Subject: Collaborative arm for our robot stations

Hello,

We supply robot stations to machine builders, who fit them beside lathes, presses and packing lines. We have the cart, controller and pendant. We now need a six-axis collaborative robot arm to stand on the cart, about 1,000 a year.

It must carry 5 kg at the tool face (100 N at the hardest moves), reach 930 mm from the first axis to the centre of the wrist, and repeat within ±0.1 mm. Each axis should reach 150°/s, the base turn ±160° and the tool ±300°. Stations run two shifts, on average at a third of full speed and seldom at full stretch. The two joints nearest the tool go in through machine doors, so their round bodies may be 100 mm across at most. Nothing may hang outside the arm where a door can catch it. Two people lift it onto the cart, so 32 kg is the limit. Sealing is IP50.

People work beside it, under ISO 10218-1 and ISO/TS 15066. A touch must stop it, no single fault may keep it driving, and it must hold its load when the power fails.

The cart gives 48 V and 760 W. One lead brings drive power, a supply that our safety relay cuts, a supply that stays live, earth and CAN. The cart's top has six M8 threads at 60° on a 156 mm circle, and two 6 mm dowels on the same circle, midway between bolts and 120° apart. The tool face is ISO 9409-1-50-4-M6, with 24 V, 1 A beside it. A fitter must be able to exchange a failed joint on site with hand tools.

We aim at a factory cost of €5,500. A mid-sized machine works will build the arm. It has €200,000 for all tooling, and a handful of fitters at benches.

Kind regards

The designer's answer:

**What a level arm asks of the shoulder**

The worst case is the arm stretched out level. I split the reach into 480 mm from the second axis (J2) to the third (J3) and 442 mm from J3 to the fifth (J5). The sixth axis stands 120 mm to the side, so the wrist's centre is √(922² + 120²) = 930 mm from the first axis. The tool face lies 92 mm further on, which puts the payload 1,014 mm from J2: 5 × 9.81 × 1.014 = 50 N m. The arm's own weight adds about 86 N m, an estimate to be confirmed by weighing. J2 therefore holds about 136 N m, and J3 about 53. With 100 N on the tool, J2 sees 86 + 101 = 187 N m. If that force comes from lifting the load at 1 g, the arm turns at 9.81 / 1.014 = 9.7 rad/s², and at least 4 kg of its own at the wrist take 4 × 0.92² × 9.7 = 33 N m more: at least 220 N m.

**Where the roll axis goes**

A common layout puts three small joints at the far end of the forearm. The alternative is to put the fourth axis (J4) inside the elbow, where it rolls the whole forearm. J4's reducer, motor and brake weigh 1.35 kg. Carried at J5 and not in the elbow, some 100 mm ahead of J3, they would add 1.35 × 9.81 × 0.34 = 4.5 N m at J2. That makes 140.5 N m, just over the 140 N m that the chosen shoulder gear allows on average. J4 goes into the elbow.

The upper arm stands 150 mm to the side of the base axis, and the elbow brings the forearm back in line with it.

**Gears without backlash, in three sizes**

Repeatability rules out ordinary planetary gears: one arcminute of play at 1,014 mm is 0.3 mm. Strain wave units avoid this. They are also hollow and bring their own crossed roller bearing. The ratio is 100:1, so a 3,000 rpm motor gives 180°/s.

| Axis | Gear size | Load | Gear: average / peak | Motor through gear at 72 % |
|---|---|---|---|---|
| J1, J2 | 25 | 136 N m (J2) | 140 / 204 N m | 2.3 × 100 × 0.72 = 166 N m |
| J3 | 20 | 53 N m | 64 / 107 N m | 90 N m |
| J4 to J6 | 17 | under 20 N m | 51 / 70 N m | 36 N m |

The wrist's worst case is 100 N at √(120² + 92²) = 151 mm from J4, or 15 N m, plus about 4 N m for J6 itself.

One size for the first three axes would save a housing die. But a size 25 unit and its motor at J3 weigh 0.98 kg more, which puts J2 at 140.6 N m, just over its limit. J3 stays at size 20 and shares its brake plate, encoder housing and drive board with the shoulder, which serves the cost aim. The size 17 unit is 84 mm across and fits an 88 mm barrel, inside the 100 mm allowed at the machine door.

The shoulder gear's full-life torque is 87 N m at 2,000 rpm. At a mean of 110 N m and 60°/s the motor turns at 1,000 rpm, and the life factor is (87/110)³ × 2 = 0.99. Steady work at 136 N m halves that. A larger gear would need a thicker, heavier barrel: the 115 mm unit already leaves a rim of only 2.25 mm round it in a 120 mm housing.

**Wires through turning joints**

With nothing allowed outside, the wires go through the axes. Slip rings would allow endless turning, but nobody asks for that, and six of them cost money. A plain tube through each hollow motor and gear is enough. It turns with the output, so it also carries the output angle back to an encoder beside the motor's.

Eight wires run from board to board: two pairs for drive power, the safety supply, the live supply and the CAN pair. Between two rubber grommets they lie loose in a PTFE liner. In J1 the free length is 163 mm, so half a turn twists them by about 1,100°/m. In J6 a full turn over 131 mm gives about 2,700°/m. That is hard on any cable, so I use fine-stranded wires without a common jacket, with 1 mm to spare in length. In the long links the bundle is tied to an aluminium rail.

**Stopping beside people**

Torque sensors in six joints would detect touch best, but the cost aim rules them out. Motor current and the two encoders do the job. Each board has a controller and a separate monitor, each with its own supply, clock and encoder. Either one can stop the motor and let the spring brake close. Each also does so after 20 ms without a set point on CAN, in which a joint at 150°/s turns by 3°. At J2 the brake holds 2.1 × 100 = 210 N m, 1.5 times the load. The brakes and gate drivers hang on the supply that the cart's relay cuts, so they act whatever the firmware does.

**Castings that €200,000 can tool**

The housings are T-shaped, with a room inside that is wider than its mouth and turns into the side port. Milling a shoulder housing would start from a 6 kg block and could hardly reach that room. Pressure dies cannot hold a sand core, and they cost more. Gravity dies with sand cores suit 1,000 arms a year, and three dies make all five T housings. Base, elbow, upper arm and forearm are cast in the same way, in A356.

Strength does not set the arm walls. Even if the J2 peak of 204 N m reached the upper arm's thin end, 62 mm outside and 51 mm inside, it would see 16 MPa. The forearm's thin end sees 12 MPa at 70 N m. Even three times as much at a fillet stays below the 60 MPa or so that A356-T6 bears in fatigue.

Separate flanges, stator carriers, brake plates, encoder housings and wire tubes are turned from 6061, and the tool flange is then milled round the lug of its socket. The caps and the elbow cover are moulded in ABS. Reducers, motors, brakes, encoders, bearings and seals are bought.

**A joint that comes off finished**

If the output screws sat behind the motor, a joint exchange would mean rebuilding the drive on site. Twelve straight ways therefore run from under each cap, past the complete drive, to those screws. They line up at one joint angle in every 30°. A dead joint stopped between them is held by its brake; how to release that, say with a 48 V lead on its plug, must still be worked out. A fitter takes off the cap, pulls the plugs and uses a long ball-end driver. For J1 the arm first comes off the cart, as its plug lies behind the base plate. J4 comes away together with the elbow, by J3's screws and the six screws at the forearm's root.

The twelve M4 screws at J2, at 4 kN each and a friction of 0.15, hold 12 × 4,000 × 0.15 × 0.051 = 367 N m, against the gear's peak of 204. Each flange is centred by its recess, or at the forearm's root by a spigot, and clocked by a dowel in a radial slot, so the two do not fight.

The fitters build and test six joint modules at the bench. Then they bolt them together from the base outward, plugging in each length of wire as they go. Caps and elbow cover go on last, and the zeros are set with a 3 mm pin laid in grooves across each seam.

**Check against the brief**

- Payload: 5 kg isn't shown yet. On the estimated weights J2 bears 136 of 140 N m, and 138 with the load's centre 50 mm from the tool face. If weighing brings it over 140, the arm must get lighter or the shoulder gear larger. The 100 N of a hard move is missed at full stretch, where J2 would need at least 220 N m and its gear's peak is 204. The controller lowers the acceleration there. When J2 turns alone, no part of the arm gains speed faster than the load, so the limit is set at 204 / 138 − 1 = 0.48 g. That spends the gear's whole peak on estimated weights, and must be set anew after weighing, also for J2 and J3 together. It leaves 5 × 9.81 × 1.48 = 73 N. Is that enough for you at full stretch, or shall I work out a larger and heavier shoulder?
- Reach: met, 930 mm.
- Speed: met for each axis alone. Gears and motors allow 180°/s, and J2 at full stretch takes 136 × 2.62 / 0.72 = 495 W at 150°/s, before winding losses.
- Power: missed when J2 and J3 lift together at full stretch and 150°/s. They take (136 + 53) × 2.62 / 0.72 = 688 W, the open brakes 43 W and the tool 24 W, and winding losses carry that past 760 W. The controller slows such moves, so that the arm draws no more than 760 W. This limit and the 0.48 g at full stretch have yet to be entered in your controller.
- Turning range: met, ±180° at the base and ±360° at the tool. Wire life has to be proved on a torsion rig.
- Repeatability and IP50: to be tested.
- Joints near the tool: met, 88 mm, and 48 mm from the axis at the tool socket's lug.
- Mass: 28 kg budgeted against 32, to be weighed.
- Nothing outside: met for the arm; only the lead at the base shows. In the side of the tool flange, a tool's plug would stand out by some 25 mm, where a door can catch it. The socket therefore points forward from a lug on the flange, within the 100 mm allowed at the door. On the plain step round the tool face a plate over 65 mm wide would cover it; on the lug, a plug 10 mm thick leaves room for 74 mm. Whether plug and lead clear the tool has to be checked.
- Cart and tool faces: met, with six M8 bolts and two 6 mm dowel holes on 156 mm, and four M6 threads on 50 mm. One nine-pole socket takes the whole lead. 24 V, 1 A reaches the socket beside the tool face.
- Two shifts: to be tested. In the average cycle the J2 gear has its full catalogue life, whose hours have to be set against some 4,000 a year; steady work at full stretch shortens it.
- Safety: missed as long as the two channels share the current shunts, because one bad shunt could hide a touch from both. Each monitor must get current sensors of its own; their cost, and their room on the wrist's 72 mm board, have to be worked out. The model that follows doesn't have these sensors, and must not be released without them. The channels also share the CAN pair, but its silence stops the joint. The brakes hold the load. Contact forces are to be tested, and no performance level has been worked out, which must be done before release. There are no hard stops; software limits protect the wires.
- Exchange on site: hand tools are enough, except for a dead joint stopped between its screw angles; the work is to be tried.
- Cost and tooling: not costed. Quotes for the parts, seven casting dies and four moulds must show whether €5,500 and €200,000 suffice. Shared drive parts, three housing dies and the absence of torque sensors serve them.

design.py (build123d, millimetres) builds the pieces and their assembly, and ends with product, the parts list, where each made piece names the folder of its shop programs. Its other words: bodies: what moves as one, the first standing still; joins: how the copies of a body hold; joints: a tree, each at 0 in the pose drawn; couples: gears, screws, belts and cables; order: each copy with the way it comes from, and how far; show: about six seconds of the product at work; stands: false if it is held, hung or bolted down; mounted: what a wall, door or bench holds; part_of: the larger machine; yearly: how many are made in a year; spec: the ratings, loads, sizes and flows of such a product; drives: what moves each axis; tools: tool points with their payload; unit: two parts of one bought reducer or screw; harnesses: wires and cables with their ends, holds and runs, cut to length. Part 1 of 3:

FILE: design.py
"""Six-axis collaborative arm: 5 kg payload, 930 mm reach, six hollow strain wave joints with their drive boards inside."""
from functools import cache
from math import radians, tan
from types import SimpleNamespace as Sizes

from build123d import *


# ---------------------------------------------------------------- axes
ANGLES = {1: 14, 2: -4, 3: 15.5, 4: 0, 5: -91, 6: 0}  # zero: upper arm upright, forearm level, tool along the forearm
LIMITS = {1: (-180, 180), 2: (-90, 90), 3: (-70, 240), 4: (-180, 180), 5: (-180, 180), 6: (-360, 360)}
UPPER_ARM = 480  # J2 to J3
FOREARM = 442  # J3 to J5
RATIO, SPEED = 100, 180

# ---------------------------------------------------------------- fits and fastenings
SEAM = 0.5  # gap between two links
PLAY = 0.05  # off a spigot's diameter
CLOSE_PLAY = 0.02  # off the pilots that line up a drive's bearings and encoder rings
MILLED_PLAY = 0.15  # off the upper arm's pilots
LEAD_IN = 0.5
EDGE_BREAK = 0.4  # on cut edges that a hand meets
CAST_R = 3
PITCH = {3: 0.5, 4: 0.7, 6: 1, 8: 1.25}
CLEAR = {3: 3.4, 4: 4.5, 8: 9}
HEAD = {3: (5.5, 2.5), 4: (7, 3), 8: (13, 6)}  # ISO 4762: diameter, key
SUNK_HEAD = 6.72  # ISO 10642 M3
POINT = tan(radians(20))  # height of a 140 degree drill point, per mm of radius
DOWEL, DOWEL_L, DOWEL_DEPTH, DOWEL_ANGLE = 3, 8, 5, 90  # clocks each flange
SLOT_W, SLOT_L, SLOT_DEPTH = DOWEL + CLOSE_PLAY, 4, 3.5  # the dowel stands in a radial slot of the port, so that the pilot alone centres the flange
PORT_ANGLES = range(15, 360, 30)  # screws of a port
WAY_ANGLES = range(0, 360, 30)  # ways from under a cap down to the reducer's output screws: a finished joint is bolted on and taken off through them
CLOCK = {1: -1, 2: 11, 3: -0.5, 4: 0, 5: 14, 6: -15}  # turn of each output's screws and dowel in its link: at ANGLES, and every 30 degrees on, the screws lie under their ways
RING_ANGLES = [(k + 0.5) * 22.5 for k in range(16)]  # screws of a reducer's rigid ring
CORNERS = (45, 135, 225, 315)  # tie screws, board standoffs, cap screws
WRIST_RING_ANGLES = [a for a in range(9, 360, 18) if a not in CORNERS]  # the size 17 unit has twenty even places, and its own screws take four
THIRDS = (60, 180, 300)  # brake, tube flange and set screws
GUIDE_ANGLES = (202.5, 337.5)  # uneven, so that carrier and brake plate fit one way only
READER_ANGLES = (90, 210, 330)
DECK_ANGLES = (75, 110, 250, 285)  # screws of the encoder housing
MARK_D, MARK_DEPTH, MARK_L, MARK_ANGLE = 3, 1, 6, 270  # zero groove on both sides of each seam: a gauge pin lies in both when the axis is at zero; but for the base's

# ---------------------------------------------------------------- drives
# A joint's z runs from the reducer's output face toward the cap, and its x toward the side port.
# A drive's heights are measured from its seat, the top of the housing's web.
PLATE_T, PLATE_SPIGOT, PLATE_HUB, PLATE_COLLAR, FOOT_H = 8, 2, 5, 2, 4
BEARING_W, TUBE_BEARING_W, BEARING_FLOAT, SEAL_W = 7, 5, 1, 4
RING_H, RING_HUB, READ_GAP, SENSOR_H, PCB_T = 3.5, 0.8, 1, 0.4, 1.6
NUT_H, NUT_PITCH, NUT_THREAD, THREAD_OUT, SHIM_T = 2.5, 0.75, 4, 0.3, 0.3  # each shim is picked to give 0.6 of air over its sensor
POST_H, POST_STUD, POST_THREAD, POST_HEX = 6, 6, 4.5, 5.5
TIE_POST_H, TIE_POST_STUD, TIE_POST_ANGLE = 25, 5, CORNERS[3]  # stands for one screw of a board; the trunk is tied to it beside its plug
FLUTE_D = 6.35  # where the screw ways pass a drive
DECK_T, SKIRT_WALL, BOSS_WALL, WINDOW_W, NECK_UP = 4, 2, 1.5, 32, 18
PAD_L, PAD_W = 15, 23  # thermal pad between the bridge and the encoder housing
GROMMET_H, GROMMET_SUNK, GROMMET_TIGHT = 5, 2, 1  # the rubber is squeezed by 10 to 15 % between bore and wires
LINER_WALL, LINER_PLAY, LINER_FLOAT = 0.5, 0.2, 0.7  # PTFE sleeve from grommet to grommet, over the gap between the turning tube and the fixed neck
TUBE_FLANGE_T, TUBE_HUB, TUBE_TIGHT = 3, 4, 0.04
KEY_W, KEY_L, KEY_DEPTH = 2, 10, 1.2  # DIN 6885 A
DISC_HUB_Z, DISC_FLOAT = 0.5, 1  # the brake disc's hub slides on its key, clear of the shaft's shoulder, so that both linings grip
INDEX_DEPTH, TONGUE_H, TONGUE_Z = 0.6, 0.5, 1.5  # keyway for the tongue of an encoder ring, so that the ring goes back at one angle
SOCKET_L, SET_SCREW_BACK, SET_SCREW_L, SET_SCREW_IN = 6, 2.8, 6, 2
GUIDE_PLAY = 0.2
NOTCH_W, NOTCH_ANGLE = 18, 15  # for the leads of the motor and its thermistor, between two screw ways
MOTOR_LEAD_Y, SENSOR_LEAD_Y, BRAKE_LEAD_Y, READER_LEAD_Y, BOARD_SCREW_HOLE = -1, 4.5, 8, 10, 3.2
PEG_D, PEG_AT = 1.8, (5.33, -4.77)  # the motor socket's polarising peg, from its middle
TRUNK_PINS = ["+48V", "+48V", "AUX", "CANH", "GND", "GND", "SAFE", "CANL"]
PINS = dict(tube=TRUNK_PINS, port=TRUNK_PINS, motor=["U", "V", "W"], brake=["ARMED", "BRAKE"],
            encoder=["+3V3", "GND", "SCK", "MISO", "+3V3B", "GND", "SCK_B", "MISO_B"], thermistor=["T_MOTOR", "GND"], tool=["+24V", "TOOL_IN", "GND", "TOOL_OUT"])
SOCKET_REF = {name: f"J{n}" for n, name in enumerate(PINS, 1)}


def drive(**given):
    d = Sizes(**given)
    d.stack_top = d.stack_z + d.stack
    d.plate_z = d.stack_top + 8
    d.bearing_z = d.plate_z - PLATE_HUB
    d.brake_z = d.plate_z + PLATE_T
    d.key_z = d.brake_z + 1.5 + KEY_L / 2
    d.reader_z = d.brake_z + d.brake_h + POST_H
    d.motor_ring_z = d.reader_z - READ_GAP - RING_H
    d.shaft_top = d.motor_ring_z + RING_H + NUT_H + THREAD_OUT
    d.output_ring_z = d.reader_z + PCB_T + READ_GAP
    d.tube_bearing_z = d.output_ring_z + RING_H + RING_HUB
    d.tube_top = d.tube_bearing_z + TUBE_BEARING_W + NUT_H + THREAD_OUT
    d.skirt_z, d.skirt_bore = d.plate_z + d.plate_rim, d.brake + 2 * PLATE_COLLAR
    d.deck_z = d.tube_bearing_z + RING_HUB + DECK_T
    d.deck = d.deck_z - d.skirt_z
    d.board_z = d.deck_z + POST_H
    d.neck_top = d.board_z + NECK_UP
    d.shaft_index, d.tube_index = (d.ring_seat, d.motor_ring_z, d.shaft_top), (d.tube_end, d.output_ring_z, d.tube_top)
    d.tube_root, d.tube_nut = d.tube - 2, d.tube_end + 4
    return d


# amps: the phase current at the motor's lasting torque, or in the shoulder at the gear's limit; the peaks are 9.8, 17.2 and 10.7 A, on Mega-Fit contacts of 20 A.
# Each brake holds 1.5 times the load or more, and stops it under the gear's peak.
ARM = drive(name="Arm", motor_name="Elbow", od=84, motor=70, stack=18, stack_z=11.5, winding=5, rim=2, air=48, rotor_bore=38, torque=1.25, nm_per_amp=0.152, amps=8.2,
            bore=21, journal=30, bearing=42, bearing_no=6806, seal=37, brake_seat=27, ring_seat=25, shaft_nut=30, shaft_shim=35,
            brake=62, brake_h=17, brake_r=27.5, brake_screw=25, brake_nm=1.2, brake_w=7, plate_rim=8, tie_r=38.5, tie=50, guide=4, guide_l=45, post_r=37.5, ring=46,
            flat=32, board_hole=19, pad_x=-27.5, tube=19, tube_end=17, tube_bore=14, tube_bearing=26, tube_bearing_no=6803, tube_shim=24, flange=50, flange_hub=31, flange_r=20,
            flute_pcd=84, bundle=4.8, arch=38, motor_wire="AWG16 PTFE", lead_pitch=2.3,
            plugs=dict(motor=(23.5, -3.5), thermistor=(26, 8.5), brake=(26, 16.5), encoder=(13.5, 28), tube=(1, 28.3), port=(8, -29.3)), trunk="Mini-Fit 2x4",
            grams=dict(stack=179, windings=121, rotor=95, brake=235, disc=46, reader=8, ring=24))
SHOULDER = drive(**vars(ARM) | dict(motor_name="Shoulder", stack=33, air=51, rotor_bore=40, torque=2.3, nm_per_amp=0.165, amps=11.8, tie=65, guide_l=65,  # a longer stack and stronger brake springs
                                    motor_wire="AWG14 PTFE", lead_pitch=2.6, bundle=5.4, brake_nm=2.1, brake_w=9, grams=ARM.grams | dict(stack=332, windings=113, rotor=205)))
WRIST = drive(name="Wrist", motor_name="Wrist", od=72, motor=60, stack=10, stack_z=11.5, winding=4.5, rim=1.8, air=43, rotor_bore=33, torque=0.5, nm_per_amp=0.091, amps=5.5,
              bore=17, journal=25, bearing=37, bearing_no=6805, seal=32, brake_seat=22, ring_seat=20, shaft_nut=24, shaft_shim=28,
              brake=52, brake_h=15, brake_r=23, brake_screw=22, brake_nm=0.6, brake_w=6, plate_rim=6, tie_r=33.2, tie=40, guide=3, guide_l=40, post_r=32, ring=38,
              flat=27, board_hole=17, pad_x=-23, tube=16, tube_end=15, tube_bore=12, tube_bearing=24, tube_bearing_no=6802, tube_shim=21, flange=44, flange_hub=26, flange_r=17.5,
              flute_pcd=74, bundle=4.1, arch=33, motor_wire="AWG16 PTFE", lead_pitch=2.3,
              plugs=dict(motor=(19, -5), thermistor=(22, 6.5), brake=(22, 14.2), encoder=(10.5, 24), tube=(-1, 24.5), port=(8, -24), tool=(-9, -28)), trunk="Micro-Fit 2x4",
              grams=dict(stack=68, windings=72, rotor=54, brake=128, disc=28, reader=6, ring=17))

# ---------------------------------------------------------------- joints: housing, and the catalogue's hollow strain wave unit in it
SEAT_DEPTH = 2  # pilot of the stator carrier
SPIGOT_H, SPIGOT_STEP, RIM_H = 4, 2.7, 12  # where the cap sits
PRY_D, PRY_OUT, PRY_DEPTH = 19.05, 7.1, 1.2  # notch for a blade, under the cap's gate scar
NOSE_ROOM, NOSE_DEPTH = 64, 9  # for the nose of the size 17 unit
DUST_GAP, DUST_W = 2, 2.5  # seat of the lip seal
CAP_CORD, CAP_GAP, CAP_REBATE = 1.5, 1.25, 2
WAY_D, WAY_RIM, WAY_OVER = {3: 6, 4: 8.5}, 26, 6  # a screw way is drilled so far down from the rim, and from the foot to so far over the seat
BAY_OUT, BAY_W, BAY_DEPTH, BAY_ANGLE = 2.5, 19.05, 16, 25  # the mouth is widened on the port's side, so that a trunk's plug passes the finished drive
PORT_EDGE = 0.7  # chamfer round a port's rim


def joint_size(**given):
    j = Sizes(**given)
    j.r = j.barrel / 2
    j.foot = j.rim + SEAM
    j.port_z = j.foot + j.below
    j.top = j.port_z + j.above
    j.floor = j.port - j.rim
    j.shaft_end = j.boss_z + 0.5 + SOCKET_L
    j.thread = {3: 8, 4: 10.5}[j.m]
    j.port_wall = j.thread + 4.5
    j.way = j.pcd / 2 - {3: 4.5, 4: 7}[j.m]
    j.bay = j.pcd / 2 + BAY_OUT - BAY_W / 2
    j.low_z, j.high_z = GROMMET_SUNK - TUBE_FLANGE_T - j.nose, j.seat + j.drive.neck_top - LEAD_IN - GROMMET_H
    j.liner = round(j.high_z - j.low_z - GROMMET_H - LINER_FLOAT, 1)
    j.port_place = Plane((j.floor, 0, j.port_z), x_dir=(0, 0, 1), z_dir=(1, 0, 0)).location
    return j


# The catalogue gives each gear four torques: nominal (full life at 2000 rpm), the limit for its average, peak, and emergency.
# "rated" is what the joint may give without end: no more than that average limit, nor than the motor's torque through the gear at 72 %.
# Size 25 is the largest that the 120 barrel takes. It bears the level arm with 5 kg, and has its full life in a cycle of 110 N m and 60 degrees a second on average.
# The ring's screws pass input cover and rigid ring in plain holes (ring_plain deep), and clamp both to the threads in the crossed roller bearing's inner ring (ring_thread long).
WEB = 5  # under the heads of the rigid ring's screws
SHOULDER_J = joint_size(name="Shoulder", barrel=120, below=77, above=61, port=73, cap_r=54.5, mouth=98, wall=5, drive=SHOULDER, clock=CLOCK[2],
                        size=25, od=115, rim=10.5, body=110, body_z=26, ring=90, ring_z=43.5, boss=60, boss_z=49.5, nose=0, shaft=38, bore=29,
                        m=4, pcd=102, ring_pcd=77, screw=35, neck=98, seat=53, socket=46, hollow=30,
                        ring_angles=RING_ANGLES, ring_plain=15.5, ring_thread=6, ring_screw=25,
                        nominal=87, average=140, peak=204, emergency=369, rated=140, grams=2100)
ELBOW_J = joint_size(name="Elbow", barrel=100, below=55, above=62, port=74, cap_r=45, mouth=85, wall=4.5, drive=ARM, clock=0,
                     size=20, od=95, rim=10.5, body=90, body_z=25, ring=75, ring_z=39.5, boss=50, boss_z=46.5, nose=0, shaft=30, bore=21,
                     m=3, pcd=ARM.flute_pcd, ring_pcd=62, screw=30, neck=85, seat=44.5, socket=40, hollow=27,
                     ring_angles=RING_ANGLES, ring_plain=13.5, ring_thread=5, ring_screw=22,
                     nominal=52, average=64, peak=107, emergency=191, rated=64, grams=1380)
WRIST_J = joint_size(name="Wrist", barrel=88, below=51.5, above=46, port=68, cap_r=39, mouth=73, wall=3.5, drive=WRIST, clock=CLOCK[5],
                     size=17, od=84, rim=10, body=80, body_z=23, ring=64, ring_z=36, boss=45, boss_z=44.5, nose=5.5, shaft=25, bore=19,
                     m=3, pcd=WRIST.flute_pcd, ring_pcd=54, screw=30, neck=75, seat=41, socket=35, hollow=22.5,
                     ring_angles=WRIST_RING_ANGLES, ring_plain=12, ring_thread=6, ring_screw=22,
                     nominal=31, average=51, peak=70, emergency=143, rated=31, grams=1000)
JOINTS = {1: SHOULDER_J, 2: SHOULDER_J, 3: ELBOW_J, 4: WRIST_J, 5: WRIST_J, 6: WRIST_J}
SIZE = {j.name: j for j in JOINTS.values()}

# ---------------------------------------------------------------- caps
CAP_H, CAP_WALL, CAP_DRAFT, CAP_CROWN, CAP_EDGE = 57, 2.2, 1, 2.5, 3
CAP_GROOVE_W, CAP_GROOVE_DEPTH = 5, 1.8
CAP_SCREW_Z, SCREW_WELL, CAP_THREAD = 51, 6, 8.5
RIB_PITCH, RIB_TIP, RIB_DRAFT, WASHER_T = 6, 1.2, 0.55, 0.5

# ---------------------------------------------------------------- base
FOOT_D, FOOT_RIM, FLARE_R, FLARE_TOP, BASE_FLOOR = 178, 10, 72, 68, 66
BOLT_R, BOLT_SEAT, BOLT_WELL, BOLT_ANGLES = 78, 9, 16, range(0, 360, 60)
PIN_D, PIN_DEPTH, PIN_ANGLES = 6, 7, (30, 150)  # dowel holes in the foot
BASE_ROOM, BASE_BORE = 124, 72
LID_D, LID_T, LID_SUNK, LID_SCREW_R, LID_THREAD = 143, 1.9, 4, 66.5, 7
BOSS_D, BOSS_Z, BOSS_OUT, BOSS_LEAN = 44, 27, 84, 1.3
INLET_D, INLET_PITCH, INLET_L, INLET_COLLAR = 25, 1.5, 10, 4  # M25 x 1.5
INLET_FLATS, LOCK_L, LOCK_IN, LOCK_WELL = 32, 10, 1.5, 4  # spanner flats, and an M4 set screw from under the foot that stands in a spot drilled into the tightened socket
INLET_BODY, CUP_R = 24, 7  # back of the socket and its solder cups
PLUG_D, PLUG_L, LEAD_D = 33, 30, 10
EARTH_R, EARTH_Z, EARTH_SEAT, EARTH_THREAD, LUG_T = 44, 52, 11, 8.5, 0.8
BOLT_L = 20
FOOT = Pos(0, 0, BOLT_L - BOLT_SEAT)  # the mounting face; the bolts reach down into the cart
INLET_PLACE = Plane((0, -BOSS_OUT, BOSS_Z), x_dir=(1, 0, 0), z_dir=(0, -1, 0)).location
LOCK_PLACE = Plane((0, LOCK_IN - INLET_D / 2, -INLET_L / 2), x_dir=(1, 0, 0), z_dir=(0, -1, 0)).location  # the set screw's tip, in the socket's frame

# ---------------------------------------------------------------- elbow: origin where J3 meets J4, x along J3, y along J4
BEND_R, ELBOW_FLOOR, ELBOW_NOSE = 52, 84, 138
COVER_ANGLE, COVER_OFFSET, COVER_WALL = 52, 7, 2.5
COVER_SCREWS = [(along, side * across) for along, across in ((-51, 38), (29, 35.5)) for side in (-1, 1)]  # the cover fits one way only
ELBOW_WALL, COVER_FLOOR, LUG_D, LUG_H = 4, 2.5, 10, 7
GASKET_T, GASKET_GAP = 1, 0.8
COVER_LAND = 0.8  # the cover's rim ends square
GATE_PLACE = Rot(0, 0, 90) * Pos(0, 89.2)  # at the cover's tip toward J3, where rim and gasket are widest; y points out
GATE_NOTCH_W, GATE_NOTCH_DEPTH = 8, 1.6  # the gasket is notched round the gate's scar, and seals behind it
COVER_PLANE = Plane(Rot(0, 0, COVER_ANGLE) * Plane((COVER_OFFSET, 0, 0), x_dir=(0, 1, 0), z_dir=(-1, 0, 0)).location)
ELBOW_PORT = Plane((ELBOW_FLOOR, 0, 0), x_dir=(0, 0, 1), z_dir=(1, 0, 0)).location
ELBOW_DRIVE = Plane((0, ELBOW_NOSE, 0), x_dir=(1, 0, 0), z_dir=(0, -1, 0)).location

# ---------------------------------------------------------------- arms and flanges
ARM_FLANGE, ROOT_FLANGE, ROOT_D = 9, 5, 82
BACK_FACE, TOE = 2.2, 0.35  # depth of the cut under the screw heads, and its distance from the fillet
COUPLING_T, COUPLING_BORE, ROOT_SPIGOT = 8, 64, 2
ROOT_ANGLES, ROOT_DOWEL_ANGLE = range(0, 360, 60), 30
ROOT_CLOCK = -ROOT_DOWEL_ANGLE - DOWEL_ANGLE  # turn of the dowel's slot, seen on the forearm's root face
UPPER = Sizes(length=UPPER_ARM - SHOULDER_J.floor - ELBOW_J.floor, root=83, tip=62, wall=5.5, fillets=(CAST_R, CAST_R))
FORE = Sizes(length=FOREARM - ELBOW_NOSE - COUPLING_T - WRIST_J.floor, root=66, tip=51, wall=3.5, fillets=(0.8, 6))
# In each arm the trunk is tied to a rail. back: its face toward the wall; feet: the flange face that each lies on, and its screws' distance from the axis
RAIL_T, RAIL_W, RAIL_BEND, RAIL_CORNER, RAIL_TOE, RAIL_PITCH, RAIL_THREAD = 1.9, 18, 2, 3, 3.8, 8, 6
WAIST_L, WAIST_W = 5, 10  # for a tie
UPPER_RAIL = Sizes(back=21.5, start=0, feet={0: 38.8, UPPER.length: 31}, ties=range(27, 330, 75), trunk=SHOULDER.bundle)
FORE_RAIL = Sizes(back=17.5, start=85, feet={FORE.length: 27}, ties=range(93, 215, 60), trunk=WRIST.bundle)
TOOL_T, TOOL_ROOM, TOOL_ROOM_DEPTH, TOOL_RELIEF, TOOL_RELIEF_DEPTH = 30, 40, 18.5, 53, 15
TOOL_HATCH, BLANK_HEAD, BLANK_L = 26, 1, 4  # way in to the tool lead and its grommet, shut by a blanking plug
TOOL_PILOT, TOOL_STEP, TOOL_RECESS, TOOL_RECESS_DEPTH, TOOL_PCD, TOOL_M, TOOL_THREAD, TOOL_PIN = 63, 6.5, 31.5, 7.5, 50, 6, 9, 6  # ISO 9409-1-50-4-M6
TOOL_SOCKET_D, TOOL_SOCKET_L, TOOL_SOCKET_DRILL, TOOL_LUG_D, TOOL_BUNDLE = 8, 8, 14, 12, 2.1  # the lug holds the socket beside the tool, facing forward
TOOL_SLOT_L, TOOL_SLOT_W, TOOL_SLOT_DEPTH, TOOL_SLOT_AT = 20, 7, 14.5, 31.5  # for the tool lead, milled from the port's floor
TOOL_SCREWS = PORT_ANGLES[1:]  # the tool lead's slot takes the place of one
TOOL_SOCKET_PLACE = Plane((42, 0, TOOL_STEP - TOOL_T), x_dir=(0, 1, 0), z_dir=(0, 0, -1)).location

UP = (Align.CENTER, Align.CENTER, Align.MIN)
DOWN = (Align.CENTER, Align.CENTER, Align.MAX)
CUT = Mode.SUBTRACT
FLIP = Rot(180, 0, 0)


# ---------------------------------------------------------------- sketches and hole features
def section(points, plane=Plane.XZ):
    """A closed outline through (r, z) points; a third number rounds that corner."""
    with BuildSketch(plane) as sketch:
        with BuildLine():
            Polyline([p[:2] for p in points], close=True)
        make_face()
        for p in points:
            if len(p) == 3:
                fillet(sketch.vertices().sort_by_distance((*p[:2], 0))[0], p[2])
    return sketch.sketch


def band(inner, outer, z0, z1):
    """The section of a plain ring, by its diameters."""
    return section([(inner / 2, z0), (outer / 2, z0), (outer / 2, z1), (inner / 2, z1)])


def circle_of(radius, angles, z=0):
    return [Rot(0, 0, a) * Pos(radius, 0, z) for a in angles]


@cache
def drilled(d, depth):
    """A blind hole from z = 0 down, with the drill's point."""
    with BuildPart() as hole:
        revolve(section([(0, 0), (d / 2, 0), (d / 2, -depth), (0, -depth - POINT * d / 2)]), Axis.Z)
    return hole.part


@cache
def tapped(d, depth):
    """A blind thread from z = 0 down; the tap drill runs three pitches on."""
    with BuildPart() as hole:
        add(drilled(d - PITCH[d], depth + 3 * PITCH[d]))
        Cylinder(d / 2, depth, align=DOWN)
    return hole.part


@cache
def reamed(d, depth):
    """A blind H7 hole from z = 0 down; its drill runs 1 further."""
    with BuildPart() as hole:
        add(drilled(d - 0.2, depth + 1))
        Cylinder(d / 2, depth, align=DOWN)
    return hole.part


@cache
def broken_mouth(d):
    """The chamfer of a hole that goes from z = 0 down."""
    with BuildPart() as mouth:
        Cone(d / 2 - EDGE_BREAK, d / 2 + EDGE_BREAK, 2 * EDGE_BREAK, align=DOWN)
    return mouth.part


def recess_line(j):
    """The pilot recess of a port, from its mouth to its floor on z = 0."""
    return [(j.od / 2 + LEAD_IN, j.rim), (j.od / 2, j.rim - LEAD_IN), (j.od / 2, 0)]


def zero_groove(r, z, angle=MARK_ANGLE):
    """What is milled out along a barrel of radius r, to both sides of the face at z."""
    with BuildPart() as groove:
        with Locations(circle_of(r - MARK_DEPTH + MARK_D / 2, [angle], z)):
            Cylinder(MARK_D / 2, 2 * MARK_L)
    return groove.part


def clocked(angles, clock):
    return [a + clock for a in angles]


def dowel_slot(j, clock):
    """From a port's floor on z = 0 down."""
    with BuildPart() as slot:
        with BuildSketch():
            with Locations(circle_of(j.pcd / 2, [DOWEL_ANGLE + clock])):
                SlotOverall(SLOT_L, SLOT_W)
        extrude(amount=-SLOT_DEPTH)
    return slot.part


@cache
def port_seat(name, clock, angles=PORT_ANGLES):
    """What is machined out of a port: H7 recess for a reducer or an arm, the ring of threads and the dowel's slot."""
    j = SIZE[name]
    with BuildPart() as seat:
        revolve(section([(0, j.rim), *recess_line(j), (0, 0)]), Axis.Z)
        with Locations(circle_of(j.pcd / 2, clocked(angles, clock))):
            add(tapped(j.m, j.thread))
        add(dowel_slot(j, clock))
    return seat.part


def skirt_z(j):
    return j.body_z + j.m + 1.5


@cache
def gear_seat(name):
    """What is machined out round a web: the lip seal's seat, skirt, the reducer's pilot bore, the carrier's pilot, the holes of screws and guide pins, and the zero groove."""
    j = SIZE[name]
    d, dust, skirt, top = j.drive, j.body / 2 + DUST_GAP, j.body / 2 + SEAM, j.seat + SEAT_DEPTH
    with BuildPart() as seat:
        revolve(section([(0, j.foot), (dust + LEAD_IN, j.foot), (dust, j.foot + LEAD_IN), (dust, j.foot + DUST_W), (skirt, j.foot + DUST_W), (skirt, skirt_z(j)),
                         (j.neck / 2, skirt_z(j)), (j.neck / 2, j.ring_z), (j.boss / 2 + LEAD_IN, j.ring_z), (j.boss / 2, j.ring_z + LEAD_IN),
                         (j.boss / 2, j.seat), (d.od / 2, j.seat), (d.od / 2, top + CAST_R), (0, top + CAST_R)]), Axis.Z)
        with Locations(circle_of(j.ring_pcd / 2, j.ring_angles, j.seat)):
            Cylinder(CLEAR[j.m] / 2, j.seat - j.ring_z, align=DOWN)
            if j.seat > j.ring_z + WEB:
                Cylinder(j.m, 2 * (j.seat - j.ring_z - WEB))
        with Locations(circle_of(d.tie_r, CORNERS, j.seat)):
            Cylinder(1.5, j.seat - j.ring_z, align=DOWN)
        with Locations(circle_of(d.tie_r, GUIDE_ANGLES, j.seat)):
            Cylinder(d.guide / 2, j.seat - j.ring_z, align=DOWN)
        add(zero_groove(j.r, j.foot))
    return seat.part


# ---------------------------------------------------------------- castings
def housing_skin(j):
    with BuildPart() as skin:
        revolve(band(0, j.barrel, j.foot, j.top), Axis.Z)
        with BuildSketch(Plane(j.port_place).offset(j.rim)):
            Circle(j.r - 0.25)
        extrude(amount=-j.port)
    return skin.part


def housing_room(j):
    """The cored room round the motor, and its way out through the port. Behind the port's threads the wall is as thin as the barrel's."""
    inner, floor, rim = j.r - j.wall, j.seat + SEAT_DEPTH, j.top + SPIGOT_H - RIM_H
    behind = j.floor - j.port_wall
    with BuildPart() as port:
        with Locations(j.port_place * Pos(0, 0, -j.port_wall)):
            Cylinder(inner - 0.5, behind, align=DOWN)
        fillet(port.faces().sort_by(Axis.X)[-1].edges(), CAST_R)
        split(bisect_by=Plane.XY.offset(floor + 2))
        with Locations(j.port_place):
            Cylinder(j.way, j.floor, align=DOWN)
        revolve(section([(0, 0), (j.neck / 2 + 7, 0), (j.neck / 2 + 7, floor + 1, 2), (0, floor + 1)]), Axis.Z, mode=CUT)
    with BuildPart() as room:
        revolve(section([(0, floor), (inner, floor, CAST_R), (inner, rim - inner + j.mouth / 2, CAST_R), (j.mouth / 2 - 1.5, rim + 1.5), (0, rim + 1.5)]), Axis.Z)
        split(bisect_by=Plane.YZ.offset(behind + 1), keep=Keep.BOTTOM)
        add(port.part)
    return room.part


def housing(j):
    """A T housing: the reducer's rigid ring is screwed to its web, and the next link sits in its side port."""
    spigot, top, edge = j.r - SPIGOT_STEP, j.top + SPIGOT_H, j.r - 0.25 - PORT_EDGE
    with BuildPart() as piece:
        add(housing_skin(j))
        revolve(section([(0, j.top), (spigot, j.top), (spigot, top - LEAD_IN), (spigot - LEAD_IN, top), (0, top)]), Axis.Z)
        add(housing_room(j), mode=CUT)
        revolve(band(0, j.mouth, top - RIM_H - 1, top), Axis.Z, mode=CUT)
        add(gear_seat(j.name), mode=CUT)
        with Locations(j.port_place):
            add(port_seat(j.name, j.clock), mode=CUT)
            if j is not ELBOW_J:  # whose port never carries a joint
                add(zero_groove(j.r, j.rim), mode=CUT)
        for z, depth in ((top, WAY_RIM), (j.seat + WAY_OVER, j.seat + WAY_OVER - skirt_z(j))):
            with Locations(circle_of(j.pcd / 2, WAY_ANGLES, z)):
                Cylinder(WAY_D[j.m] / 2, depth, align=DOWN, mode=CUT)
        with BuildSketch(Plane.XY.offset(top)):
            with BuildLine(mode=Mode.PRIVATE):
                bay = CenterArc((0, 0), j.bay, -BAY_ANGLE, 2 * BAY_ANGLE)
            SlotArc(bay, BAY_W)
        extrude(amount=-BAY_DEPTH, mode=CUT)
        revolve(section([(edge, j.rim), (edge + 2, j.rim), (edge + 2, j.rim - 2)], Plane(j.port_place * Plane.XZ.location)), Axis(j.port_place), mode=CUT)
        with Locations(circle_of(j.cap_r, CORNERS, top)):
            add(tapped(3, CAP_THREAD), mode=CUT)
        with Locations((0, j.r + PRY_OUT, j.top)):
            Cylinder(PRY_D / 2, PRY_DEPTH, align=DOWN, mode=CUT)
    return piece.part


def make_shoulder_housing():
    return housing(SHOULDER_J)


def make_elbow_housing():
    return housing(ELBOW_J)


def make_wrist_housing():
    return housing(WRIST_J)


def boss_outline():
    """The arched boss of the socket."""
    with BuildSketch(Plane(INLET_PLACE)) as boss:
        with BuildLine():
            arch = CenterArc((0, 0), BOSS_D / 2, 3, 174)
            Polyline(arch @ 1, (-BOSS_D / 2 - BOSS_LEAN, 1 - BOSS_Z), (BOSS_D / 2 + BOSS_LEAN, 1 - BOSS_Z), arch @ 0)
        make_face()
    return boss.sketch


def base_skin():
    j, foot = SHOULDER_J, FOOT_D / 2
    top, lip = BASE_FLOOR + j.rim, (foot - 2, FOOT_RIM + 2)
    with BuildPart() as skin:
        extrude(boss_outline(), -BOSS_OUT / 2)
        chamfer(skin.faces().sort_by(Axis.Y)[0].edges(), EDGE_BREAK)
        with BuildSketch(Plane.XZ):
            with BuildLine():
                Polyline((j.r, FLARE_TOP), (j.r - 0.25, top), (0, top), (0, 0), (foot, 0), (foot - 0.35, FOOT_RIM), lip)
                RadiusArc(lip, (j.r, FLARE_TOP), FLARE_R)
            make_face()
        revolve(axis=Axis.Z)
    return skin.part


def base_room():
    ceiling = BASE_FLOOR - SHOULDER_J.port_wall
    with BuildPart() as room:
        revolve(section([(0, 0), (BASE_ROOM / 2, 0), (BASE_ROOM / 2 - 1, 22, 20), (55, ceiling, 4), (BASE_BORE / 2 + 1, ceiling, 1), (BASE_BORE / 2, BASE_FLOOR), (0, BASE_FLOOR)]), Axis.Z)
    return room.part


def make_base():
    with BuildPart() as piece:
        add(base_skin())
        split(bisect_by=Plane(INLET_PLACE), keep=Keep.BOTTOM)
        chamfer(piece.faces().sort_by(Axis.Z)[0].edges(), EDGE_BREAK)
        add(base_room(), mode=CUT)
        Cylinder(LID_D / 2, LID_SUNK, align=UP, mode=CUT)
        with Locations(FLIP):
            add(broken_mouth(LID_D), mode=CUT)
        with Locations((0, 0, BASE_FLOOR)):
            add(port_seat("Shoulder", CLOCK[1]), mode=CUT)
            add(zero_groove(SHOULDER_J.r, SHOULDER_J.rim), mode=CUT)
        with Locations(circle_of(BOLT_R, BOLT_ANGLES, BOLT_SEAT)):
            Cylinder(BOLT_WELL / 2, BASE_FLOOR, align=UP, mode=CUT)
            chamfer(piece.edges(Select.NEW).filter_by_position(Axis.Z, FOOT_RIM, FLARE_TOP), EDGE_BREAK)
            Cylinder(CLEAR[8] / 2, BOLT_SEAT, align=DOWN, mode=CUT)
        with Locations([p * FLIP for p in circle_of(BOLT_R, BOLT_ANGLES)]):
            add(broken_mouth(CLEAR[8]), mode=CUT)
        with Locations([p * FLIP for p in circle_of(BOLT_R, PIN_ANGLES)]):
            add(reamed(PIN_D, PIN_DEPTH), mode=CUT)
            add(broken_mouth(PIN_D), mode=CUT)
        with Locations([p * FLIP for p in circle_of(LID_SCREW_R, CORNERS, LID_SUNK)]):
            add(tapped(3, LID_THREAD), mode=CUT)
        with Locations(Pos(EARTH_R, 0, EARTH_Z) * FLIP):
            Cylinder(EARTH_SEAT / 2, 4, align=UP, mode=CUT)
            add(tapped(4, EARTH_THREAD), mode=CUT)
        with Locations(INLET_PLACE):
            Cylinder(INLET_D / 2, INLET_L + 3, align=DOWN, mode=CUT)
            Cylinder((INLET_D - INLET_PITCH) / 2, 32, align=DOWN, mode=CUT)
        with Locations((0, INLET_L / 2 - BOSS_OUT, 0)):
            Cylinder(2, BOSS_Z, align=UP, mode=CUT)
            Cylinder(CLEAR[4] / 2, LOCK_WELL, align=UP, mode=CUT)
    return piece.part


def elbow_bend(radius, to_x):
    """A round quarter bend, with its straight leg toward J3."""
    with BuildPart() as bend:
        with BuildSketch(Plane((BEND_R, 0, 0), x_dir=(0, 1, 0), z_dir=(1, 0, 0))) as disc:
            Circle(radius)
        revolve(disc.sketch, Axis((BEND_R, BEND_R, 0), (0, 0, -1)), 90)
        extrude(disc.sketch, to_x - BEND_R)
    return bend.part


def elbow_skin():
    with BuildPart() as skin:
        add(elbow_bend(ELBOW_J.r, ELBOW_FLOOR + ELBOW_J.rim))
        with Locations(ELBOW_DRIVE * Pos(0, 0, WRIST_J.foot)):
            Cone(WRIST_J.r, ELBOW_J.r, ELBOW_NOSE - WRIST_J.foot - BEND_R, align=UP)
    return skin.part


def cover_lugs():
    with BuildSketch() as lugs:
        with Locations([(a, c * 1.1) for a, c in COVER_SCREWS]):
            SlotCenterToCenter(0.2 * COVER_SCREWS[1][1], LUG_D, rotation=90)
    return lugs.sketch


def elbow_room():
    j, inner, length = WRIST_J, ELBOW_J.r - ELBOW_WALL, ELBOW_NOSE - BEND_R
    floor = j.seat + SEAT_DEPTH
    with BuildPart() as room:
        add(elbow_bend(inner, ELBOW_FLOOR - ELBOW_J.port_wall))
        fillet(room.faces().sort_by(Axis.X)[-1].edges(), CAST_R)
        revolve(section([(0, floor), (inner - 3.5, floor, CAST_R), (inner, length), (0, length)], Plane(ELBOW_DRIVE * Plane.XZ.location)), Axis.Y)
        with Locations(ELBOW_PORT):
            Cylinder(ELBOW_J.way, ELBOW_J.port_wall + 1, align=DOWN)
        with BuildSketch(COVER_PLANE.offset(-LUG_H)):
            add(cover_lugs())
        extrude(amount=LUG_H + 2, mode=CUT)
        with Locations(ELBOW_DRIVE * Pos(0, 0, length)):  # way in for the J4 drive
            Cylinder(j.mouth / 2 + 0.5, 45, align=UP)
    return room.part


def make_elbow():
    """Carries the J3 output in one leg and houses the J4 drive in the other."""
    with BuildPart() as piece:
        add(elbow_skin())
        split(bisect_by=COVER_PLANE, keep=Keep.BOTTOM)
        add(elbow_room(), mode=CUT)
        with Locations(ELBOW_PORT):
            add(port_seat("Elbow", CLOCK[3]), mode=CUT)
            add(zero_groove(ELBOW_J.r, ELBOW_J.rim, MARK_ANGLE - 180), mode=CUT)
        with Locations(ELBOW_DRIVE):
            add(gear_seat("Wrist"), mode=CUT)
        with Locations([COVER_PLANE.location * Pos(*p) for p in COVER_SCREWS]):
            Cylinder(1.5, LUG_H + 1, align=DOWN, mode=CUT)
    return piece.part


def flange_edge(d, z0, z1):
    """The rim of a flange, chamfered on both sides."""
    r = d / 2
    return [(r - LEAD_IN, z0), (r, z0 + LEAD_IN), (r, z1 - LEAD_IN), (r - LEAD_IN, z1)]


def arm_line(a, d0, z0, d1, sunk=True):
    """An arm's outside: flange, machined screw seat, taper tube, and the same at the far end. A first flange that is not sunk in a port has both edges chamfered."""
    z1, toe0, toe1 = a.length - ARM_FLANGE, a.root / 2 + a.fillets[0] + TOE, a.tip / 2 + a.fillets[1] + TOE
    rim = [(d0 / 2 - LEAD_IN, 0), (d0 / 2, LEAD_IN), (d0 / 2, z0)] if sunk else flange_edge(d0, 0, z0)
    return [*rim, (toe0, z0), (toe0, z0 + BACK_FACE), (a.root / 2, z0 + BACK_FACE, a.fillets[0]),
            (a.tip / 2, z1 - BACK_FACE, a.fillets[1]), (toe1, z1 - BACK_FACE), (toe1, z1), (d1 / 2, z1), (d1 / 2, a.length - LEAD_IN), (d1 / 2 - LEAD_IN, a.length), (a.tip / 2 - a.wall, a.length)]


def rail_screw_places(rail):
    """Two on each flange face, z pointing out of the arm."""
    return [Pos(x, side * RAIL_PITCH / 2, z) * (Pos() if z else FLIP) for z, x in rail.feet.items() for side in (-1, 1)]


def make_upper_arm():
    a, low, high = UPPER, SHOULDER_J, ELBOW_J
    with BuildPart() as piece:
        revolve(section([(a.root / 2 - a.wall, 0), *arm_line(a, low.od - MILLED_PLAY, ARM_FLANGE, high.od - MILLED_PLAY)]), Axis.Z)
        for j, end in ((low, Pos()), (high, Pos(0, 0, a.length) * FLIP)):
            with Locations([end * p for p in circle_of(j.pcd / 2, clocked(PORT_ANGLES, j.clock))]):
                Cylinder(CLEAR[j.m] / 2, ARM_FLANGE, align=UP, mode=CUT)
            with Locations([end * p * FLIP for p in circle_of(j.pcd / 2, [DOWEL_ANGLE + j.clock])]):
                add(reamed(DOWEL, DOWEL_DEPTH), mode=CUT)
        with Locations(rail_screw_places(UPPER_RAIL)):
            add(tapped(3, RAIL_THREAD), mode=CUT)
    return piece.part


def make_forearm():
    a, j, spigot = FORE, WRIST_J, (COUPLING_BORE - PLAY) / 2
    with BuildPart() as piece:
        revolve(section([(a.root / 2 - a.wall, -ROOT_SPIGOT), (spigot - LEAD_IN, -ROOT_SPIGOT), (spigot, LEAD_IN - ROOT_SPIGOT), (spigot, 0),
                         *arm_line(a, ROOT_D, ROOT_FLANGE, j.od - PLAY, sunk=False)]), Axis.Z)
        with Locations(circle_of(j.pcd / 2, ROOT_ANGLES)):
            Cylinder(CLEAR[3] / 2, ROOT_FLANGE, align=UP, mode=CUT)
        with Locations(FLIP):
            add(dowel_slot(j, ROOT_CLOCK), mode=CUT)
        with Locations(circle_of(j.pcd / 2, clocked(PORT_ANGLES, -j.clock), a.length)):
            Cylinder(CLEAR[3] / 2, ARM_FLANGE, align=DOWN, mode=CUT)
        with Locations(circle_of(j.pcd / 2, [DOWEL_ANGLE - j.clock], a.length)):
            add(reamed(DOWEL, DOWEL_DEPTH), mode=CUT)
        with Locations(rail_screw_places(FORE_RAIL)):
            add(tapped(3, RAIL_THREAD), mode=CUT)
    return piece.part


# ---------------------------------------------------------------- turned pieces: each is an outside and an inside line, both with z rising
def turned(lines):
    outside, inside = lines
    return section(outside + inside[::-1])


def forearm_flange_lines():
    j, bore = WRIST_J, COUPLING_BORE / 2
    return ([(ROOT_D / 2, -COUPLING_T), (j.r, 0), (j.r, j.rim - EDGE_BREAK), (j.r - EDGE_BREAK, j.rim)],
            [(bore + LEAD_IN, -COUPLING_T), (bore, LEAD_IN - COUPLING_T), (bore, 0), *recess_line(j)[::-1]])


def make_forearm_flange():
    j = WRIST_J
    with BuildPart() as piece:
        revolve(turned(forearm_flange_lines()), Axis.Z)
        with Locations(circle_of(j.pcd / 2, [*PORT_ANGLES, *ROOT_ANGLES])):
            Cylinder(j.m / 2, COUPLING_T, align=DOWN, mode=CUT)
        with Locations(circle_of(j.pcd / 2, [-ROOT_DOWEL_ANGLE])):
            Cylinder(DOWEL / 2, COUPLING_T, align=DOWN, mode=CUT)
        add(dowel_slot(j, CLOCK[4]), mode=CUT)
        add(zero_groove(j.r, j.rim), mode=CUT)
    return piece.part


def tool_flange_lines():
    """Outside, the tool's centring recess, and the room for the reducer and the wires."""
    j, pilot, recess, step = WRIST_J, (TOOL_PILOT - 0.02) / 2, TOOL_RECESS / 2, TOOL_STEP - TOOL_T
    r, nose, low, hatch, floor = j.r - 0.25, NOSE_ROOM / 2, -NOSE_DEPTH, TOOL_HATCH / 2, TOOL_RECESS_DEPTH - TOOL_T
    return ([(pilot - LEAD_IN, -TOOL_T), (pilot, LEAD_IN - TOOL_T), (pilot, step), (r - 1, step), (r, step + 1), (r, j.rim - EDGE_BREAK), (r - EDGE_BREAK, j.rim)],
            [(recess + LEAD_IN, -TOOL_T), (recess, LEAD_IN - TOOL_T), (recess, floor), (hatch + LEAD_IN, floor), (hatch, floor + LEAD_IN)],
            [(hatch, -TOOL_ROOM_DEPTH), (TOOL_ROOM / 2, -TOOL_ROOM_DEPTH), (TOOL_ROOM / 2, -TOOL_RELIEF_DEPTH), (TOOL_RELIEF / 2, -TOOL_RELIEF_DEPTH),
             (TOOL_RELIEF / 2, low), (nose, low), (nose, 0), *recess_line(j)[::-1]])


def make_tool_flange():
    """The socket's lug slopes into the barrel at its back, so that no door edge hooks behind it."""
    outside, recess, room = tool_flange_lines()
    lug, back = TOOL_LUG_D / 2, -TOOL_SOCKET_DRILL
    with BuildPart() as piece:
        revolve(turned((outside, recess + room)), Axis.Z)
        revolve(section([(0, 0), (lug - EDGE_BREAK, 0), (lug, -EDGE_BREAK), (lug, back), (1.5, back + 1.5 - lug), (0, back + 1.5 - lug)],
                        Plane(TOOL_SOCKET_PLACE * Plane.XZ.location)), Axis(TOOL_SOCKET_PLACE))
        add(port_seat("Wrist", CLOCK[6], TOOL_SCREWS), mode=CUT)
        add(zero_groove(WRIST_J.r, WRIST_J.rim), mode=CUT)
        with Locations([p * FLIP for p in circle_of(TOOL_PCD / 2, CORNERS, -TOOL_T)]):
            add(tapped(TOOL_M, TOOL_THREAD), mode=CUT)
            add(broken_mouth(TOOL_M), mode=CUT)
        with Locations(Pos(-TOOL_PCD / 2, 0, -TOOL_T) * FLIP):
            add(reamed(TOOL_PIN, PIN_DEPTH), mode=CUT)
            add(broken_mouth(TOOL_PIN), mode=CUT)
        with Locations(TOOL_SOCKET_PLACE):
            Cylinder(TOOL_SOCKET_D / 2, TOOL_SOCKET_L + 2, align=DOWN, mode=CUT)
            add(drilled(TOOL_SOCKET_D - 1, TOOL_SOCKET_DRILL), mode=CUT)
        with BuildSketch():
            with Locations((TOOL_SLOT_AT, 0)):
                SlotOverall(TOOL_SLOT_L, TOOL_SLOT_W)
        extrude(amount=-TOOL_SLOT_DEPTH, mode=CUT)
    return piece.part


def shoulder(r0, r1, z):
    """A step down from radius r0 to r1 at z, with a lead-in on the larger seat."""
    return [(r0, z - 0.4), (r0 - 0.4, z), (r1, z)]


def shaft_lines(j):
    """Socket, rotor seat, the bearing's shoulder and journal, brake seat, and the encoder ring's seat with its fine thread."""
    d, end = j.drive, j.shaft_end - j.seat
    low, top, abut, waist = end - SOCKET_L, d.shaft_top, d.journal / 2 + 1.5, d.journal / 2 - 2.5
    rotor, journal, brake, ring = (d.rotor_bore - 0.04) / 2, (d.journal + 0.01) / 2, (d.brake_seat - 0.03) / 2, (d.ring_seat - CLOSE_PLAY) / 2
    return ([(j.socket / 2 - LEAD_IN, low), (j.socket / 2, low + LEAD_IN), (j.socket / 2, d.stack_z), (rotor, d.stack_z), *shoulder(rotor, abut, d.stack_top + 0.5),
             (abut, d.bearing_z), (journal, d.bearing_z), *shoulder(journal, brake, d.brake_z + DISC_HUB_Z - DISC_FLOAT),
             *shoulder(brake, ring, d.motor_ring_z - SHIM_T), (ring, top - LEAD_IN), (ring - LEAD_IN, top)],
            [(j.shaft / 2 + 0.4, low), (j.shaft / 2, low + 0.4), (j.shaft / 2, end), (j.hollow / 2, end), (j.hollow / 2, d.stack_top - 2), (waist, d.stack_top - 2),
             (waist, d.brake_z - 2), (d.bore / 2, d.brake_z - 2), (d.bore / 2, top)])


def key_place(d):
    return Plane((d.brake_seat / 2 - KEY_DEPTH, 0, d.key_z), x_dir=(0, 0, 1), z_dir=(1, 0, 0)).location


def index_way(seat, ring_z, top):
    """The keyway in an encoder ring's seat, open at the top."""
    with BuildPart() as keyway:
        with BuildSketch(Plane((seat / 2 - INDEX_DEPTH, 0, top), x_dir=(0, 0, 1), z_dir=(1, 0, 0))):
            SlotCenterToCenter(2 * (top - ring_z - TONGUE_Z), KEY_W)
        extrude(amount=KEY_W)
    return keyway.part


def set_screw_places(j, z):
    """On the floors of the holes in the wave generator, z pointing outward."""
    return [p * Rot(0, 90, 0) for p in circle_of(j.shaft / 2 - SET_SCREW_IN, THIRDS, z - SET_SCREW_BACK)]


def rotor_shaft(j):
    with BuildPart() as piece:
        revolve(turned(shaft_lines(j)), Axis.Z)
        with BuildSketch(Plane(key_place(j.drive))):
            SlotOverall(KEY_L, KEY_W)
        extrude(amount=KEY_W, mode=CUT)
        add(index_way(*j.drive.shaft_index), mode=CUT)
        with Locations(set_screw_places(j, j.shaft_end - j.seat)):
            Cylinder(1.5, 10, align=UP, mode=CUT)
    return piece.part


def make_shoulder_rotor_shaft():
    return rotor_shaft(SHOULDER_J)


def make_elbow_rotor_shaft():
    return rotor_shaft(ELBOW_J)


def make_wrist_rotor_shaft():
    return rotor_shaft(WRIST_J)


def carrier_lines(d):
    bore, ledge = (d.motor + PLAY) / 2, d.motor / 2 - d.rim + 0.8
    return (flange_edge(d.od - CLOSE_PLAY, 0, d.plate_z),
            [(bore + 0.2, 0), (bore + 0.2, FOOT_H), (ledge, FOOT_H), (ledge, d.stack_z), (bore, d.stack_z), (bore, d.plate_z - LEAD_IN), (bore + LEAD_IN, d.plate_z)])


def stator_carrier(d):
    with BuildPart() as piece:
        revolve(turned(carrier_lines(d)), Axis.Z)
        with Locations(circle_of(d.tie_r, CORNERS)):
            Hole(CLEAR[3] / 2)
        with Locations(circle_of(d.tie_r, GUIDE_ANGLES)):
            Hole((d.guide + GUIDE_PLAY) / 2)
        with Locations(circle_of(d.motor / 2, [NOTCH_ANGLE], d.stack_top + 0.5)):
            Box(20, NOTCH_W, 10, align=UP, mode=CUT)
        if d is not SHOULDER:  # whose screw ways pass outside it
            with Locations(circle_of(d.flute_pcd / 2, WAY_ANGLES)):
                Hole(FLUTE_D / 2)
    return piece.part


def make_shoulder_stator_carrier():
    return stator_carrier(SHOULDER)


def make_elbow_stator_carrier():
    return stator_carrier(ARM)


def make_wrist_stator_carrier():
    return stator_carrier(WRIST)

def plate_lines(d):
    """Below, the bore in which the rotor's bearing floats, and the seal's seat; above, a collar that centres the brake inside it and the encoder housing outside."""
    hub, spigot, pilot, top = d.bearing / 2 + 2.5, (d.motor + PLAY - CLOSE_PLAY) / 2, (d.skirt_bore - CLOSE_PLAY) / 2, PLATE_T + PLATE_COLLAR
    roof, lip, brake = BEARING_W + BEARING_FLOAT - PLATE_HUB, d.seal / 2 - 1.5, (d.brake + PLAY) / 2
    return ([(hub, -PLATE_HUB), (hub, -PLATE_SPIGOT), (spigot - LEAD_IN, -PLATE_SPIGOT), (spigot, LEAD_IN - PLATE_SPIGOT), (spigot, 0), *flange_edge(d.od - PLAY, 0, d.plate_rim),
             (pilot, d.plate_rim), (pilot, top - 0.3), (pilot - 0.3, top)],
            [(d.bearing / 2 + LEAD_IN, -PLATE_HUB), (d.bearing / 2, LEAD_IN - PLATE_HUB), (d.bearing / 2, roof), (d.seal / 2 + LEAD_IN, roof), (d.seal / 2, roof + LEAD_IN),
             (d.seal / 2, roof + SEAL_W), (lip, roof + SEAL_W), (lip, PLATE_T), (brake, PLATE_T), (brake, top - LEAD_IN), (brake + LEAD_IN, top)])


def brake_plate(d):
    with BuildPart() as piece:
        revolve(turned(plate_lines(d)), Axis.Z)
        with Locations(circle_of(d.tie_r, CORNERS)):
            Hole(CLEAR[3] / 2)
        with Locations(circle_of(d.tie_r, GUIDE_ANGLES)):
            Hole((d.guide + GUIDE_PLAY) / 2)
        with Locations(circle_of(d.post_r, DECK_ANGLES) + circle_of(d.brake_r, THIRDS)):
            Hole(1.5)
        with Locations(circle_of(d.flute_pcd / 2, WAY_ANGLES)):
            Hole(FLUTE_D / 2)
    return piece.part


def make_arm_brake_plate():
    return brake_plate(ARM)


def make_wrist_brake_plate():
    return brake_plate(WRIST)


def tube_lines(j):
    """The wire tube turns with the output. Its root is pressed into the flange up to a shoulder; its top carries the encoder ring, a bearing and their nut."""
    d, low, stop = j.drive, -j.nose - TUBE_FLANGE_T, TUBE_HUB - j.nose
    root, r, end, bore = (d.tube_root + TUBE_TIGHT) / 2, d.tube / 2, (d.tube_end - CLOSE_PLAY) / 2, d.tube_bore / 2
    step, top = j.seat + d.output_ring_z - SHIM_T, j.seat + d.tube_top
    return ([(root - 0.3, low), (root, low + 0.3), (root, stop), (r, stop), (r, step), (end, step), (end, top - LEAD_IN), (end - LEAD_IN, top)],
            [(bore + 0.3, low), (bore, low + 0.3), (bore, top - 0.3), (bore + 0.3, top)])


def wire_tube(j):
    with BuildPart() as piece:
        revolve(turned(tube_lines(j)), Axis.Z)
        with Locations((0, 0, j.seat)):
            add(index_way(*j.drive.tube_index), mode=CUT)
    return piece.part


def make_shoulder_wire_tube():
    return wire_tube(SHOULDER_J)


def make_elbow_wire_tube():
    return wire_tube(ELBOW_J)


def make_wrist_wire_tube():
    return wire_tube(WRIST_J)


def tube_flange_lines(d):
    hub, bore = (d.flange_hub - CLOSE_PLAY) / 2, d.tube_root / 2
    return ([*flange_edge(d.flange, -TUBE_FLANGE_T, 0), (hub, 0), (hub, TUBE_HUB - LEAD_IN), (hub - LEAD_IN, TUBE_HUB)],
            [(bore, -TUBE_FLANGE_T), (bore, TUBE_HUB - 0.3), (bore + 0.3, TUBE_HUB)])


def tube_flange(d):
    with BuildPart() as piece:
        revolve(turned(tube_flange_lines(d)), Axis.Z)
        with Locations([p * FLIP for p in circle_of(d.flange_r, THIRDS, -TUBE_FLANGE_T)]):
            CounterSinkHole(CLEAR[3] / 2, SUNK_HEAD / 2, counter_sink_angle=90)
    return piece.part


def make_arm_tube_flange():
    return tube_flange(ARM)


def make_wrist_tube_flange():
    return tube_flange(WRIST)


def encoder_housing_lines(d):
    """A skirt round brake and encoders, a deck that carries and cools the board, the seat of the wire tube's bearing, and a neck for the upper grommet."""
    bore, seat, nut, way = d.skirt_bore / 2, d.tube_bearing / 2, d.tube_nut / 2 + 0.75, d.tube_bore / 2
    step, roof, top = (z - d.skirt_z for z in (d.tube_bearing_z + TUBE_BEARING_W + BEARING_FLOAT, d.tube_top + 0.7, d.neck_top))
    skirt, neck, ceiling = bore + SKIRT_WALL, way + BOSS_WALL, d.deck - DECK_T
    return ([(skirt - 0.3, 0), (skirt, 0.3), (skirt, ceiling), *flange_edge(d.od - PLAY, ceiling, d.deck), (seat + BOSS_WALL, d.deck), (seat + BOSS_WALL, step + BOSS_WALL),
             (nut + BOSS_WALL, step + BOSS_WALL), (nut + BOSS_WALL, roof + BOSS_WALL), (neck, roof + BOSS_WALL), (neck, top - 0.3), (neck - 0.3, top)],
            [(bore + LEAD_IN, 0), (bore, LEAD_IN), (bore, ceiling), (seat + LEAD_IN, ceiling), (seat, ceiling + LEAD_IN), (seat, step), (nut, step),
             (nut, roof), (way, roof), (way, top - LEAD_IN), (way + LEAD_IN, top)])


def encoder_housing(d):
    with BuildPart() as piece:
        revolve(turned(encoder_housing_lines(d)), Axis.Z)
        split(bisect_by=Plane.YZ.offset(d.flat), keep=Keep.BOTTOM)
        with Locations((d.flat, 0, 0)):  # window for the leads of brake and reader
            Box(WINDOW_W / 2, WINDOW_W, d.deck - DECK_T, align=UP, mode=CUT)
        with Locations(circle_of(d.post_r, DECK_ANGLES, d.deck)):
            Cylinder(CLEAR[3] / 2, DECK_T, align=DOWN, mode=CUT)
        with Locations(circle_of(d.post_r, CORNERS, d.deck)):
            Cylinder(1.5, DECK_T, align=DOWN, mode=CUT)
        with Locations(circle_of(d.flute_pcd / 2, WAY_ANGLES)):
            Hole(FLUTE_D / 2)
    return piece.part


def make_arm_encoder_housing():
    return encoder_housing(ARM)


def make_wrist_encoder_housing():
    return encoder_housing(WRIST)


# ---------------------------------------------------------------- sheet pieces and boards
def make_base_plate():
    with BuildPart() as piece:
        Cylinder(LID_D / 2 - 0.3, LID_T, align=UP)
        with Locations(circle_of(LID_SCREW_R, CORNERS)):
            Hole(CLEAR[3] / 2)
    return piece.part


def cable_rail(rail):
    """A strip along an arm's bore, with a waist for each tie and its feet bent outward."""
    face, end = rail.back - RAIL_T, max(rail.feet)

    def foot(z, out):
        if z not in rail.feet:
            return [(rail.back, z), (face, z)]
        toe = rail.feet[z] + RAIL_TOE
        return [(rail.back, z, RAIL_BEND), (toe, z), (toe, z + out * RAIL_T), (face, z + out * RAIL_T, RAIL_BEND + RAIL_T)]

    with BuildPart() as piece:
        extrude(section(foot(rail.start, -1) + foot(end, 1)[::-1]), RAIL_W / 2, both=True)
        for z in (rail.start, end):
            corners = piece.edges().filter_by(Axis.Z if z in rail.feet else Axis.X).filter_by_position(Axis.Z, z - RAIL_T, z + RAIL_T)
            fillet(corners, RAIL_CORNER)
        with BuildSketch(Plane.YZ.offset(face)):
            with Locations([(side * RAIL_W / 2, z) for z in rail.ties for side in (-1, 1)]):
                SlotOverall(RAIL_W - WAIST_W, WAIST_L)
        extrude(amount=RAIL_T, mode=CUT)
        with Locations(rail_screw_places(rail)):
            Cylinder(CLEAR[3] / 2, RAIL_T, align=UP, mode=CUT)
    return piece.part


def make_upper_arm_rail():
    return cable_rail(UPPER_RAIL)


def make_forearm_rail():
    return cable_rail(FORE_RAIL)


def drive_board(d):
    """A board round the encoder housing's neck; the wires pass its flat."""
    with BuildPart() as piece:
        with BuildSketch():
            Circle(d.od / 2)
            with Locations((d.flat, 0)):
                Rectangle(d.od, d.od, align=(Align.MIN, Align.CENTER), mode=CUT)
            Circle(d.board_hole / 2, mode=CUT)
            with Locations(circle_of(d.post_r, CORNERS)):
                Circle(BOARD_SCREW_HOLE / 2, mode=CUT)
            with Locations(circle_of(d.flute_pcd / 2, WAY_ANGLES)):
                Circle(FLUTE_D / 2, mode=CUT)
            with Locations(Pos(*d.plugs["motor"]) * Pos(*PEG_AT)):
                Circle(PEG_D / 2, mode=CUT)
        extrude(amount=PCB_T)
    return piece.part


def make_arm_drive_board():
    return drive_board(ARM)


def make_wrist_drive_board():
    return drive_board(WRIST)


# ---------------------------------------------------------------- mouldings
def cap_dome(j, inset):
    """A cap's outside, or with inset = its wall, its inside: a drafted cup with a crowned top and a groove across it."""
    r, top = j.r - inset, CAP_H - inset
    corner = (r - (top - CAP_CROWN) * tan(radians(CAP_DRAFT)), top - CAP_CROWN)
    floor, half = top - CAP_GROOVE_DEPTH, CAP_GROOVE_W / 2 + inset / 2
    with BuildPart() as dome:
        with BuildSketch(Plane.XZ) as half_section:
            with BuildLine():
                Polyline((0, top), (0, 0), (r, 0), corner)
                TangentArc((0, top), corner, tangent=(1, 0))
            make_face()
            fillet(half_section.vertices().sort_by_distance((*corner, 0))[0], max(CAP_EDGE - inset, 1))
        revolve(axis=Axis.Z)
        extrude(section([(-half, floor), (half, floor), (half + 4, floor + 4), (-half - 4, floor + 4)], Plane.YZ), j.r, both=True, mode=CUT)
    return dome.part


def cap_room(j):
    seal = j.r - SPIGOT_STEP + CAP_GAP
    with BuildPart() as room:
        add(cap_dome(j, CAP_WALL))
        revolve(section([(0, 0), (seal + 0.3, 0), (seal, 0.3), (seal - 0.05, CAP_REBATE), (0, CAP_REBATE)]), Axis.Z)
        with BuildSketch(Plane.XY.offset(CAP_SCREW_Z - CAP_WALL)):  # screw bosses, run into the wall
            with Locations(circle_of(j.cap_r + 3, CORNERS)):
                SlotCenterToCenter(6, 9.6)
        extrude(amount=8, taper=-2, mode=CUT)
        with BuildSketch(Plane.XY.offset(SPIGOT_H)):  # two ribs under each boss stand on the housing and take the screw's force
            with Locations([p * Pos(-RIB_TIP, side * RIB_PITCH / 2) for p in circle_of(j.cap_r, CORNERS) for side in (-1, 1)]):
                Rectangle(8, RIB_TIP, align=(Align.MIN, Align.CENTER))
        extrude(amount=CAP_SCREW_Z - SPIGOT_H - CAP_WALL + 1, taper=-RIB_DRAFT, mode=CUT)
    return room.part


def cap_skin(j):
    with BuildPart() as skin:
        add(cap_dome(j, 0))
        with Locations(circle_of(j.cap_r, CORNERS, CAP_SCREW_Z)):
            Cone(SCREW_WELL / 2, SCREW_WELL / 2 + 0.2, 6, align=UP, mode=CUT)
    return skin.part


def cap(j):
    with BuildPart() as piece:
        add(cap_skin(j))
        add(cap_room(j), mode=CUT)
        with Locations(circle_of(j.cap_r, CORNERS, CAP_SCREW_Z)):
            Cylinder(CLEAR[3] / 2, CAP_WALL, align=DOWN, mode=CUT)
    return piece.part
